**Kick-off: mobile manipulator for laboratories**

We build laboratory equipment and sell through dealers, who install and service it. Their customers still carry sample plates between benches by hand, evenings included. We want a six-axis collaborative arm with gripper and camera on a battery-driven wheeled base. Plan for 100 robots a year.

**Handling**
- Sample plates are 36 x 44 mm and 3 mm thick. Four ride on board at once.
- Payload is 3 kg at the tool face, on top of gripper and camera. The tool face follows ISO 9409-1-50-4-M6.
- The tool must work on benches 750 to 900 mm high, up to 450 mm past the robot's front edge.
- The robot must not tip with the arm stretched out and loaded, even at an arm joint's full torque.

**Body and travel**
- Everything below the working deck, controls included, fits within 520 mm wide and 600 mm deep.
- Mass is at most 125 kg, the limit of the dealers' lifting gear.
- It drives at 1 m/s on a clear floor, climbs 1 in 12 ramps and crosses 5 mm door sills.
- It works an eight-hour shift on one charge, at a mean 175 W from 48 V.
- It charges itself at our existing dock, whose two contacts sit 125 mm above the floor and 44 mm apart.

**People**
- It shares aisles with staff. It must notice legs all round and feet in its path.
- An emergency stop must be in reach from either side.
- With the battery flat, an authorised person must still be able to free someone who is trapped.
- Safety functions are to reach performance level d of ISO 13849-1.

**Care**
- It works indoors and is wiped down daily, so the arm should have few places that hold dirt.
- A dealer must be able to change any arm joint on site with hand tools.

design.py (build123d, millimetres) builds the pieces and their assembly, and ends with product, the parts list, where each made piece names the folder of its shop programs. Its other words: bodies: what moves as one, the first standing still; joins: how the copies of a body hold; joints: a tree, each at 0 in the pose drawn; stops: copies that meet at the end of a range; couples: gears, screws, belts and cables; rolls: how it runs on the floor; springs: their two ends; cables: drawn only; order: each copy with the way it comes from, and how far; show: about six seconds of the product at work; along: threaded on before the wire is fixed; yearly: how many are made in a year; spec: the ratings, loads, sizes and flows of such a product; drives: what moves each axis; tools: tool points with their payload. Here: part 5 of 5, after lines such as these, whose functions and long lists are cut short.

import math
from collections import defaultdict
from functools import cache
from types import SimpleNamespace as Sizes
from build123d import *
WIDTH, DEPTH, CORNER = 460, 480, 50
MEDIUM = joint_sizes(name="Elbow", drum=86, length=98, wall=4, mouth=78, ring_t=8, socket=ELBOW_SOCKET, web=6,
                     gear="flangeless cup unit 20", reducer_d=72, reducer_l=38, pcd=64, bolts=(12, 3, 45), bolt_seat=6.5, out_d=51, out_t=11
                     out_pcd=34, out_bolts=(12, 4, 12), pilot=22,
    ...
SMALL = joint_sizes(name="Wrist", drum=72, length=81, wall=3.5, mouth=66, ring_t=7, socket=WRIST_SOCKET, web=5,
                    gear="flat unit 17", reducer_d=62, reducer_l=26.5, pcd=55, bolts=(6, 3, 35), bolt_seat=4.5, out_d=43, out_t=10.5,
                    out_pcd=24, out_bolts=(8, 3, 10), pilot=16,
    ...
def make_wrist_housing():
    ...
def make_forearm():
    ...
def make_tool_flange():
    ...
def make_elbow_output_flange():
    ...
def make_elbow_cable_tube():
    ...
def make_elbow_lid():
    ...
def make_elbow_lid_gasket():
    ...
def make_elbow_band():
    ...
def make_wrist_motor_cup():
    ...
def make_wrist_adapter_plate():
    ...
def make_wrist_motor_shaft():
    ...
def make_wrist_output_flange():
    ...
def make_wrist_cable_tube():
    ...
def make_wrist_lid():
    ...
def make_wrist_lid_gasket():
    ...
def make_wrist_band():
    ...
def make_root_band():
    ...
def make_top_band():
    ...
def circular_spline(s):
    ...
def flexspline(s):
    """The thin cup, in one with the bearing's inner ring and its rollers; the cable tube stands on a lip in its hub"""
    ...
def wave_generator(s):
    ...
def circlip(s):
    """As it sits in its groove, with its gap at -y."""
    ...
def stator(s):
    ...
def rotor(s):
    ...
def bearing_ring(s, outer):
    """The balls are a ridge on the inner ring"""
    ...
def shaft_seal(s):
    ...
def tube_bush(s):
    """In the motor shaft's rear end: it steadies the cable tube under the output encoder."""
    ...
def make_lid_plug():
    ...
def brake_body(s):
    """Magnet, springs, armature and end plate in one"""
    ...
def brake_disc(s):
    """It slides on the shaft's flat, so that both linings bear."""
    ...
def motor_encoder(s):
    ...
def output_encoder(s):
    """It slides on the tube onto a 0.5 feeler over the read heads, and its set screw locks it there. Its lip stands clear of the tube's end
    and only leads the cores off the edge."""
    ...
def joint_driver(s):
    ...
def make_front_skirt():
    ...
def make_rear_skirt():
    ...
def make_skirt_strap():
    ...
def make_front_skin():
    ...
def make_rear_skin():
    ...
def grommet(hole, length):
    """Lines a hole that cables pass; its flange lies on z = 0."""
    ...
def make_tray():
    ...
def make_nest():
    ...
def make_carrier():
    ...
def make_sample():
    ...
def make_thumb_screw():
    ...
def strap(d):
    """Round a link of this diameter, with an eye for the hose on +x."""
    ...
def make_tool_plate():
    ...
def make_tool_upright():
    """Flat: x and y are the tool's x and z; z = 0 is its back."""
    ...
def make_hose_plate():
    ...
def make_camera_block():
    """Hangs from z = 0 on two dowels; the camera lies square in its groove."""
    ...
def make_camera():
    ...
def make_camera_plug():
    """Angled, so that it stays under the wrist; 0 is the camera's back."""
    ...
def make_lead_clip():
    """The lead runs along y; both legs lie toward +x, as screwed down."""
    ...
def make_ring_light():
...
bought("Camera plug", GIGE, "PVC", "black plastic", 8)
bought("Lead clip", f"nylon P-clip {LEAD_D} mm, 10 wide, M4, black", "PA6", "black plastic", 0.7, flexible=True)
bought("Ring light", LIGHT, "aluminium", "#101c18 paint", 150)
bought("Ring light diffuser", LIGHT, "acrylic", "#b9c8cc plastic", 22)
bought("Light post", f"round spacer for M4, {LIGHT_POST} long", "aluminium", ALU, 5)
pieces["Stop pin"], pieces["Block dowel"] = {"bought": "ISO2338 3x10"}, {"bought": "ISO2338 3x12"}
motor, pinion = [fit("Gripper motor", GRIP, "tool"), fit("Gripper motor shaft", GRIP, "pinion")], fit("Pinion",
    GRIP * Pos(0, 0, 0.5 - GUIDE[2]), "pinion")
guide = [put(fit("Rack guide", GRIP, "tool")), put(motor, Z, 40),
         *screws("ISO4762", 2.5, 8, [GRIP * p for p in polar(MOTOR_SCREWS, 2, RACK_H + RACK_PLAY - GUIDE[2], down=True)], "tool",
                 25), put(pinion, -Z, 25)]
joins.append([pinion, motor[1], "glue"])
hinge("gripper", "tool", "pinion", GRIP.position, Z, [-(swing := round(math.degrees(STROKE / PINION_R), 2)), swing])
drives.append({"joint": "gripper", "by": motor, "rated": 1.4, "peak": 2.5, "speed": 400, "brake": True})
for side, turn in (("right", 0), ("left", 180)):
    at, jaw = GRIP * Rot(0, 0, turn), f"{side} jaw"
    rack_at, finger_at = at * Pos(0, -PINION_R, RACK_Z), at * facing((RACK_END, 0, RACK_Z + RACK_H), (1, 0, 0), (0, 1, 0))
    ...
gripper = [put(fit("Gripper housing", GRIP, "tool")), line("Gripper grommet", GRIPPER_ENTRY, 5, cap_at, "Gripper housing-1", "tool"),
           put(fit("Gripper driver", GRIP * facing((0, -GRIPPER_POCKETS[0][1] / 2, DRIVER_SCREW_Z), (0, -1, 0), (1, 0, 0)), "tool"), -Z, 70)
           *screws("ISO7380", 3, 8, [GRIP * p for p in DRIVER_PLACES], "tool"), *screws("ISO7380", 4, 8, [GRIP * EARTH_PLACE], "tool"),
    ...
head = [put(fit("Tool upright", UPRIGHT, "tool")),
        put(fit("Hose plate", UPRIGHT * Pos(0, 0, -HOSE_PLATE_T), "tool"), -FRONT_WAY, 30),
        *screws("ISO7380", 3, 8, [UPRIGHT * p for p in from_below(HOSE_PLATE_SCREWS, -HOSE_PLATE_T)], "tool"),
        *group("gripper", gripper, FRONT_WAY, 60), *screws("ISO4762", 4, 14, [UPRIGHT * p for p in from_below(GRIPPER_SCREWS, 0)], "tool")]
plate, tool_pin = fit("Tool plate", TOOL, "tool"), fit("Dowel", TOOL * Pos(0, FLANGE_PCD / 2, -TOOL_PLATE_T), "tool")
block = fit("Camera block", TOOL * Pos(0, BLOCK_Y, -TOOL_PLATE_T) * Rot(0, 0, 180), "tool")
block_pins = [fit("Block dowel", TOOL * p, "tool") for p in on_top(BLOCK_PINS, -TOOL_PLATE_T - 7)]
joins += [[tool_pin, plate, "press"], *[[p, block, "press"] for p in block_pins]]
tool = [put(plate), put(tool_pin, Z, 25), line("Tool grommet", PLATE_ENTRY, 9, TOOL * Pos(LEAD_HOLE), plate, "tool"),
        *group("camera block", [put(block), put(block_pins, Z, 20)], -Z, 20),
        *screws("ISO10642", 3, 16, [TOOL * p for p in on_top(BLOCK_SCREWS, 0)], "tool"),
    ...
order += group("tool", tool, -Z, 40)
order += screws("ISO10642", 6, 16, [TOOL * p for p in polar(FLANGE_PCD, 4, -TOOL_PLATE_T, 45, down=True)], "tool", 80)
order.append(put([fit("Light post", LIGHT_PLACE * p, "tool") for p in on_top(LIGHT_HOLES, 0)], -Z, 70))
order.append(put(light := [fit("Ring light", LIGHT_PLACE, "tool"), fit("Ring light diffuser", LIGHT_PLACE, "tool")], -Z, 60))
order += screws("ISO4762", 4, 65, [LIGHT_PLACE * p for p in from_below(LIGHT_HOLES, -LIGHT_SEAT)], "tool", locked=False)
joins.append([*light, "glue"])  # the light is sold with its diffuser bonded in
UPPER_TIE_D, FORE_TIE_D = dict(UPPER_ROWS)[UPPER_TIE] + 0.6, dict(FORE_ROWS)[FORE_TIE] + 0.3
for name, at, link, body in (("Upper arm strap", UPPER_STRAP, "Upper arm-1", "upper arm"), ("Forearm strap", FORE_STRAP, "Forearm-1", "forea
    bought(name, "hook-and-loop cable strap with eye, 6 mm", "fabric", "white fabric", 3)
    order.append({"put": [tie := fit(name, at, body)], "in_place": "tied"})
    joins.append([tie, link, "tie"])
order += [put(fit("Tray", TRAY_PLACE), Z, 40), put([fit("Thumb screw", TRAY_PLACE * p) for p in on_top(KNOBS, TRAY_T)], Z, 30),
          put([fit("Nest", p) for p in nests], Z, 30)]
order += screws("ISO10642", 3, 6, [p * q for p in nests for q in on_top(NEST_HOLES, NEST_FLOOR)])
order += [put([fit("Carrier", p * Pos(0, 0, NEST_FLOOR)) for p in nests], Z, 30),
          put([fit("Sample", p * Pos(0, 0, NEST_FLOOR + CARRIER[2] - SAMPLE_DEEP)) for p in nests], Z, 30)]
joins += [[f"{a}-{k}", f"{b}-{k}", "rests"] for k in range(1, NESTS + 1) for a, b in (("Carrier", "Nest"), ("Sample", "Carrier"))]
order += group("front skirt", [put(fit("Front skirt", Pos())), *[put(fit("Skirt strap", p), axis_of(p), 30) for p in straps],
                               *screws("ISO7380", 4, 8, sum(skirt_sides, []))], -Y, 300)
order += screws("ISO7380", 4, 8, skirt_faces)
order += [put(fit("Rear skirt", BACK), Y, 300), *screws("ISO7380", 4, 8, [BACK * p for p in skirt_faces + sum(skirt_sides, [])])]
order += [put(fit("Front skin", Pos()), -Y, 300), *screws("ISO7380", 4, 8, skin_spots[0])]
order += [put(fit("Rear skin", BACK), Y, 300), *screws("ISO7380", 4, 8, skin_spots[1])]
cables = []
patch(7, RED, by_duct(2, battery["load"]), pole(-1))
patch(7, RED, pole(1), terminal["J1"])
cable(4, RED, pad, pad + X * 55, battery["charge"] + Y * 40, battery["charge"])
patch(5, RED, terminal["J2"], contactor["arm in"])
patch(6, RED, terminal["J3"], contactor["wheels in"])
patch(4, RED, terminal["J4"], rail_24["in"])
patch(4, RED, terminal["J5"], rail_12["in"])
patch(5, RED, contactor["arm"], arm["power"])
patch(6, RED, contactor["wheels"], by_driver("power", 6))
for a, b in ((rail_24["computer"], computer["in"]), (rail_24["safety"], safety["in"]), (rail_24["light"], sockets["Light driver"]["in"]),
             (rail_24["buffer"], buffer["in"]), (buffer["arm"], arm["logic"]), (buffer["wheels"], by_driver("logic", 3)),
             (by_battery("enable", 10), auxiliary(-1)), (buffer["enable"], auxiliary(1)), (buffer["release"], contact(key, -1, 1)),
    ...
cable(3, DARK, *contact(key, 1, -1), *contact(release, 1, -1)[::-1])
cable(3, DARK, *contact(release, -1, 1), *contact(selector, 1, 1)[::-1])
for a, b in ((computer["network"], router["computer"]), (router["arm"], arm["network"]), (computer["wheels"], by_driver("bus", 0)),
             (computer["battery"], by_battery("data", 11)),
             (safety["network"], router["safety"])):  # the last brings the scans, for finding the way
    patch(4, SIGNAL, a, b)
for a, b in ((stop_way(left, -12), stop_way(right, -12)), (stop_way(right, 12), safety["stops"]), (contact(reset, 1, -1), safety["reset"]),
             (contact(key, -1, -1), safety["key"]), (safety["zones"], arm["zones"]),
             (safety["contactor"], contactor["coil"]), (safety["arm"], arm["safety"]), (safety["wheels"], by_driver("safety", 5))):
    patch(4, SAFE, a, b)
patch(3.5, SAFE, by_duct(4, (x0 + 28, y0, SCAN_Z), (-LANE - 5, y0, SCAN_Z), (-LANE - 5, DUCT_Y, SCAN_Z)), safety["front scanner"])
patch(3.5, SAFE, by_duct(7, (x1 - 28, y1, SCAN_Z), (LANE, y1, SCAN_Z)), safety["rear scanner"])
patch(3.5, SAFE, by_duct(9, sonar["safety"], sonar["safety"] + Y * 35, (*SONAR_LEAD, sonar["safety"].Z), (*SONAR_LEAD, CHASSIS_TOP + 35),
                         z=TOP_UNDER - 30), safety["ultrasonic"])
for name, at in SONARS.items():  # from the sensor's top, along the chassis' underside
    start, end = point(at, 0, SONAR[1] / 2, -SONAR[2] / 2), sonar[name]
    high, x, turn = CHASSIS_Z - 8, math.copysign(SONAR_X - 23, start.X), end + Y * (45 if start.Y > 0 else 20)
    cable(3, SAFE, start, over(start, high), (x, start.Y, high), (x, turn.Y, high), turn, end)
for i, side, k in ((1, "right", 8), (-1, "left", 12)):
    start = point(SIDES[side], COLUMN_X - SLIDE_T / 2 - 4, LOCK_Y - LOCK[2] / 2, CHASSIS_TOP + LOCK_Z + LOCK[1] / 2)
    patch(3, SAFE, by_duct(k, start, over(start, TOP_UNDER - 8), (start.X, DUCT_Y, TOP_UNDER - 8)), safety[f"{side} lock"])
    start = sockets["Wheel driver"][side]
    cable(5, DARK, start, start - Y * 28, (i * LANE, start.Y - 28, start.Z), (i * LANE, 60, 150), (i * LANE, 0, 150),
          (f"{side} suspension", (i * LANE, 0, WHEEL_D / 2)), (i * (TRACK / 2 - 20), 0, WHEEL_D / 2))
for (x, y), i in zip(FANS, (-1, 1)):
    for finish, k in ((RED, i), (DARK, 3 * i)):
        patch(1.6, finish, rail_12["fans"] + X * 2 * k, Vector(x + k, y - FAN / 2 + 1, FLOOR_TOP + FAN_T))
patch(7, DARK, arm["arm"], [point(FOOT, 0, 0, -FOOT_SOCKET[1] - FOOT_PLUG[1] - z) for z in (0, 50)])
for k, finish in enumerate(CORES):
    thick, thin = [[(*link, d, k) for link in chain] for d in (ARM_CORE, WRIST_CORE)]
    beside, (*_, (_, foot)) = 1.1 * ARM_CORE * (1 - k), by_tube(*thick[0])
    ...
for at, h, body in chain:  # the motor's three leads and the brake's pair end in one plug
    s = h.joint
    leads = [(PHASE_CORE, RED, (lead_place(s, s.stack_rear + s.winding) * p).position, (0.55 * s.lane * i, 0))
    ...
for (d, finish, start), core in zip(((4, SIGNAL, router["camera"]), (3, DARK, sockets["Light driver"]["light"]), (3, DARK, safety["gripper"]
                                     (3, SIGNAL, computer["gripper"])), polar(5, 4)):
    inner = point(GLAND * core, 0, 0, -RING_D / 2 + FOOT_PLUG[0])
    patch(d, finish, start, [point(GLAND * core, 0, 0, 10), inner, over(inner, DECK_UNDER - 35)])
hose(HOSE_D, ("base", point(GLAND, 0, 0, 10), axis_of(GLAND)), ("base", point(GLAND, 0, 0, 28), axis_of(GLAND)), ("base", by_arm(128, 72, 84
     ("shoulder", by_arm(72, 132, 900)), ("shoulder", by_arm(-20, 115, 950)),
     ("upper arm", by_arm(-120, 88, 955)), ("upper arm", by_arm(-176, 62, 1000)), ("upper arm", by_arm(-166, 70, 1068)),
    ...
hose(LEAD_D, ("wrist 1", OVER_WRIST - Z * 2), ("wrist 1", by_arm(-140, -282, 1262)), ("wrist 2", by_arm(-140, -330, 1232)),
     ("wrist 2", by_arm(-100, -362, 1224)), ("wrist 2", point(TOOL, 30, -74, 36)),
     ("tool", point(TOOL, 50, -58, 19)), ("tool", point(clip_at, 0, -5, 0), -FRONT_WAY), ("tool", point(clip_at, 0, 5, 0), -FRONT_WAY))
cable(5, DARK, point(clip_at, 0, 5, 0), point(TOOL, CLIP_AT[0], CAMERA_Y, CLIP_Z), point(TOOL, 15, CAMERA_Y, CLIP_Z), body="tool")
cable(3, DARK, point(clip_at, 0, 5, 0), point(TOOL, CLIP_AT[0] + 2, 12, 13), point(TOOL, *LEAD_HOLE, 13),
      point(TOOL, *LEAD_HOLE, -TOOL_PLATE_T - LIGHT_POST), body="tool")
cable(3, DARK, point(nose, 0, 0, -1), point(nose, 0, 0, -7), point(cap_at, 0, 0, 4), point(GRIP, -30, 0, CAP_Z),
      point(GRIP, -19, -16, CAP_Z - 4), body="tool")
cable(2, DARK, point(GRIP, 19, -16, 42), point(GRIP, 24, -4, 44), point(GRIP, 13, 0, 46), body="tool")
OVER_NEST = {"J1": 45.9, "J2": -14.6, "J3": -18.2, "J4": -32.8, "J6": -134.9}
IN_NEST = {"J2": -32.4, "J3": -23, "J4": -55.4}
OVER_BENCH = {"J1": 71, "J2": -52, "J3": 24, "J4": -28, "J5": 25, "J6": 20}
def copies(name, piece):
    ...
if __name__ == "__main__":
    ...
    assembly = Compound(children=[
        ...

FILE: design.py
        *copies("Elbow motor encoder ring", motor_encoder(MEDIUM)),  # Elbow motor encoder ring
        *copies("Elbow tube bush", tube_bush(MEDIUM)),  # Elbow tube bush
        *copies("Elbow circlip", circlip(MEDIUM)),  # Elbow circlip
        *copies("Elbow output flange", make_elbow_output_flange()),  # Elbow output flange
        *copies("Elbow reducer flexspline", flexspline(MEDIUM)),  # Elbow reducer flexspline
        *copies("Elbow cable tube", make_elbow_cable_tube()),  # Elbow cable tube
        *copies("Elbow output encoder ring", output_encoder(MEDIUM)),  # Elbow output encoder ring
        *copies("Elbow bearing inner ring", bearing_ring(MEDIUM, False)),  # Elbow bearing inner ring
        *copies("Elbow bearing outer ring", bearing_ring(MEDIUM, True)),  # Elbow bearing outer ring
        *copies("Elbow grommet", grommet(*grommets["Elbow grommet"])),  # Elbow grommet
        *copies("Elbow lid gasket", make_elbow_lid_gasket()),  # Elbow lid gasket
        *copies("Elbow lid", make_elbow_lid()),  # Elbow lid
        *copies("Forearm", make_forearm()),  # Forearm
        *copies("Elbow band", make_elbow_band()),  # Elbow band
        *copies("Wrist housing", make_wrist_housing()),  # Wrist housing
        *copies("Wrist motor cup", make_wrist_motor_cup()),  # Wrist motor cup
        *copies("Wrist adapter plate", make_wrist_adapter_plate()),  # Wrist adapter plate
        *copies("Wrist motor stator", stator(SMALL)),  # Wrist motor stator
        *copies("Wrist shaft seal", shaft_seal(SMALL)),  # Wrist shaft seal
        *copies("Wrist reducer circular spline", circular_spline(SMALL)),  # Wrist reducer circular spline
        *copies("Wrist brake body", brake_body(SMALL)),  # Wrist brake body
        *copies("Wrist servo driver", joint_driver(SMALL)),  # Wrist servo driver
        *copies("Wrist motor shaft", make_wrist_motor_shaft()),  # Wrist motor shaft
        *copies("Wrist motor rotor", rotor(SMALL)),  # Wrist motor rotor
        *copies("Wrist reducer wave generator", wave_generator(SMALL)),  # Wrist reducer wave generator
        *copies("Wrist brake disc", brake_disc(SMALL)),  # Wrist brake disc
        *copies("Wrist motor encoder ring", motor_encoder(SMALL)),  # Wrist motor encoder ring
        *copies("Wrist tube bush", tube_bush(SMALL)),  # Wrist tube bush
        *copies("Wrist circlip", circlip(SMALL)),  # Wrist circlip
        *copies("Wrist output flange", make_wrist_output_flange()),  # Wrist output flange
        *copies("Wrist reducer flexspline", flexspline(SMALL)),  # Wrist reducer flexspline
        *copies("Wrist cable tube", make_wrist_cable_tube()),  # Wrist cable tube
        *copies("Wrist output encoder ring", output_encoder(SMALL)),  # Wrist output encoder ring
        *copies("Wrist bearing inner ring", bearing_ring(SMALL, False)),  # Wrist bearing inner ring
        *copies("Wrist bearing outer ring", bearing_ring(SMALL, True)),  # Wrist bearing outer ring
        *copies("Wrist grommet", grommet(*grommets["Wrist grommet"])),  # Wrist grommet
        *copies("Wrist lid gasket", make_wrist_lid_gasket()),  # Wrist lid gasket
        *copies("Wrist lid", make_wrist_lid()),  # Wrist lid
        *copies("Wrist band", make_wrist_band()),  # Wrist band
        *copies("Root band", make_root_band()),  # Root band
        *copies("Top band", make_top_band()),  # Top band
        *copies("Tool flange", make_tool_flange()),  # Tool flange
        *copies("Gripper motor", make_gripper_motor()),  # Gripper motor
        *copies("Gripper motor shaft", make_gripper_motor_shaft()),  # Gripper motor shaft
        *copies("Pinion", make_pinion()),  # Pinion
        *copies("Rack guide", make_rack_guide()),  # Rack guide
        *copies("Jaw rack", make_jaw_rack()),  # Jaw rack
        *copies("Stop pin", pin(3, 10)),  # Stop pin
        *copies("Finger", make_finger()),  # Finger
        *copies("Finger pad", make_finger_pad()),  # Finger pad
        *copies("Gripper housing", make_gripper_housing()),  # Gripper housing
        *copies("Gripper grommet", grommet(*grommets["Gripper grommet"])),  # Gripper grommet
        *copies("Gripper driver", make_gripper_driver()),  # Gripper driver
        *copies("Keeper plate", make_keeper_plate()),  # Keeper plate
        *copies("Cable cap", make_cable_cap()),  # Cable cap
        *copies("Tool upright", make_tool_upright()),  # Tool upright
        *copies("Hose plate", make_hose_plate()),  # Hose plate
        *copies("Tool plate", make_tool_plate()),  # Tool plate
        *copies("Camera block", make_camera_block()),  # Camera block
        *copies("Block dowel", pin(3, 12)),  # Block dowel
        *copies("Tool grommet", grommet(*grommets["Tool grommet"])),  # Tool grommet
        *copies("Camera", make_camera()),  # Camera
        *copies("Camera plug", make_camera_plug()),  # Camera plug
        *copies("Lead clip", make_lead_clip()),  # Lead clip
        *copies("Light post", make_light_post()),  # Light post
        *copies("Ring light", make_ring_light()),  # Ring light
        *copies("Ring light diffuser", make_light_diffuser()),  # Ring light diffuser
        *copies("Upper arm strap", strap(UPPER_TIE_D)),  # Upper arm strap
        *copies("Forearm strap", strap(FORE_TIE_D)),  # Forearm strap
        *copies("Tray", make_tray()),  # Tray
        *copies("Thumb screw", make_thumb_screw()),  # Thumb screw
        *copies("Nest", make_nest()),  # Nest
        *copies("Carrier", make_carrier()),  # Carrier
        *copies("Sample", make_sample()),  # Sample
        *copies("Front skirt", make_front_skirt()),  # Front skirt
        *copies("Skirt strap", make_skirt_strap()),  # Skirt strap
        *copies("Rear skirt", make_rear_skirt()),  # Rear skirt
        *copies("Front skin", make_front_skin()),  # Front skin
        *copies("Rear skin", make_rear_skin()),  # Rear skin
        *copies("Cap screw M6x12, thread lock", screw("ISO4762", 6, 12)),  # Cap screw M6x12, thread lock
        *copies("Set screw M6x10, thread lock", screw("ISO4026", 6, 10)),  # Set screw M6x10, thread lock
        *copies("Cap screw M6x20, thread lock", screw("ISO4762", 6, 20)),  # Cap screw M6x20, thread lock
        *copies("Cap screw M8x25, thread lock", screw("ISO4762", 8, 25)),  # Cap screw M8x25, thread lock
        *copies("Cap screw M4x12, thread lock", screw("ISO4762", 4, 12)),  # Cap screw M4x12, thread lock
        *copies("Cap screw M4x8, thread lock", screw("ISO4762", 4, 8)),  # Cap screw M4x8, thread lock
        *copies("Cap screw M4x10", screw("ISO4762", 4, 10)),  # Cap screw M4x10
        *copies("Cap screw M4x20, thread lock", screw("ISO4762", 4, 20)),  # Cap screw M4x20, thread lock
        *copies("Button screw M4x8", screw("ISO7380", 4, 8)),  # Button screw M4x8
        *copies("Countersunk screw M6x16, thread lock", screw("ISO10642", 6, 16)),  # Countersunk screw M6x16, thread lock
        *copies("Button screw M4x8, thread lock", screw("ISO7380", 4, 8)),  # Button screw M4x8, thread lock
        *copies("Countersunk screw M6x25, thread lock", screw("ISO10642", 6, 25)),  # Countersunk screw M6x25, thread lock
        *copies("Cap screw M4x35, thread lock", screw("ISO4762", 4, 35)),  # Cap screw M4x35, thread lock
        *copies("Cap screw M6x16, thread lock", screw("ISO4762", 6, 16)),  # Cap screw M6x16, thread lock
        *copies("Cap screw M2.5x12, thread lock", screw("ISO4762", 2.5, 12)),  # Cap screw M2.5x12, thread lock
        *copies("Set screw M2.5x4, thread lock", screw("ISO4026", 2.5, 4)),  # Set screw M2.5x4, thread lock
        *copies("Cap screw M4x55, thread lock", screw("ISO4762", 4, 55)),  # Cap screw M4x55, thread lock
        *copies("Cap screw M5x14, thread lock", screw("ISO4762", 5, 14)),  # Cap screw M5x14, thread lock
        *copies("Painted screw M2.5x10, thread lock", screw("ISO4762", 2.5, 10)),  # Painted screw M2.5x10, thread lock
        *copies("Countersunk screw M4x12, thread lock", screw("ISO10642", 4, 12)),  # Countersunk screw M4x12, thread lock
        *copies("Lid plug", make_lid_plug()),  # Lid plug
        *copies("Cap screw M3x45, thread lock", screw("ISO4762", 3, 45)),  # Cap screw M3x45, thread lock
        *copies("Cap screw M2.5x10, thread lock", screw("ISO4762", 2.5, 10)),  # Cap screw M2.5x10, thread lock
        *copies("Cap screw M3x35, thread lock", screw("ISO4762", 3, 35)),  # Cap screw M3x35, thread lock
        *copies("Cap screw M3x10, thread lock", screw("ISO4762", 3, 10)),  # Cap screw M3x10, thread lock
        *copies("Countersunk screw M3x10, thread lock", screw("ISO10642", 3, 10)),  # Countersunk screw M3x10, thread lock
        *copies("Cap screw M2.5x8, thread lock", screw("ISO4762", 2.5, 8)),  # Cap screw M2.5x8, thread lock
        *copies("Button screw M3x8, thread lock", screw("ISO7380", 3, 8)),  # Button screw M3x8, thread lock
        *copies("Cap screw M3x25, thread lock", screw("ISO4762", 3, 25)),  # Cap screw M3x25, thread lock
        *copies("Cap screw M4x14, thread lock", screw("ISO4762", 4, 14)),  # Cap screw M4x14, thread lock
        *copies("Countersunk screw M3x16, thread lock", screw("ISO10642", 3, 16)),  # Countersunk screw M3x16, thread lock
        *copies("Cap screw M3x12, thread lock", screw("ISO4762", 3, 12)),  # Cap screw M3x12, thread lock
        *copies("Cap screw M4x16, thread lock", screw("ISO4762", 4, 16)),  # Cap screw M4x16, thread lock
        *copies("Cap screw M4x65", screw("ISO4762", 4, 65)),  # Cap screw M4x65
        *copies("Countersunk screw M3x6, thread lock", screw("ISO10642", 3, 6)),  # Countersunk screw M3x6, thread lock
    ])

product = {
    "name": "Laboratory mobile manipulator: six-axis collaborative robot arm on a wheeled base",
    "yearly": 100,
    "pieces": pieces, "bodies": dict(bodies), "joins": joins, "joints": joints, "stops": stops, "couples": couples,
    "springs": springs, "drives": drives,
    "rolls": {"along": [0, -1, 0], "wheels": wheels[::-1]},
    "tools": [{"on": "Tool flange-1", "at": xyz(TOOL.position), "payload_kg": 3}],  # counted on top of the gripper and camera that hang there
    "cables": cables,
    "order": order,
    "show": [{"move": {"roll": 300}, "seconds": 1.1},
             {"move": {**OVER_NEST, "gripper": swing}, "seconds": 1.2},
             {"move": IN_NEST, "seconds": 0.6},
             {"move": {"gripper": -23}, "seconds": 0.3},
             {"move": OVER_NEST, "seconds": 0.5},
             {"move": OVER_BENCH, "seconds": 1.2},
             {"move": {"gripper": swing}, "seconds": 0.3},
             {"move": dict.fromkeys(OVER_BENCH, 0), "seconds": 1.2}],
    "spec": {"size": [WIDTH, None, None], "grams": 98000,
             "volts": 48, "watts": 175, "run_hours": 8, "mates": [["Tool flange-1", "PCD 50"]]},
}
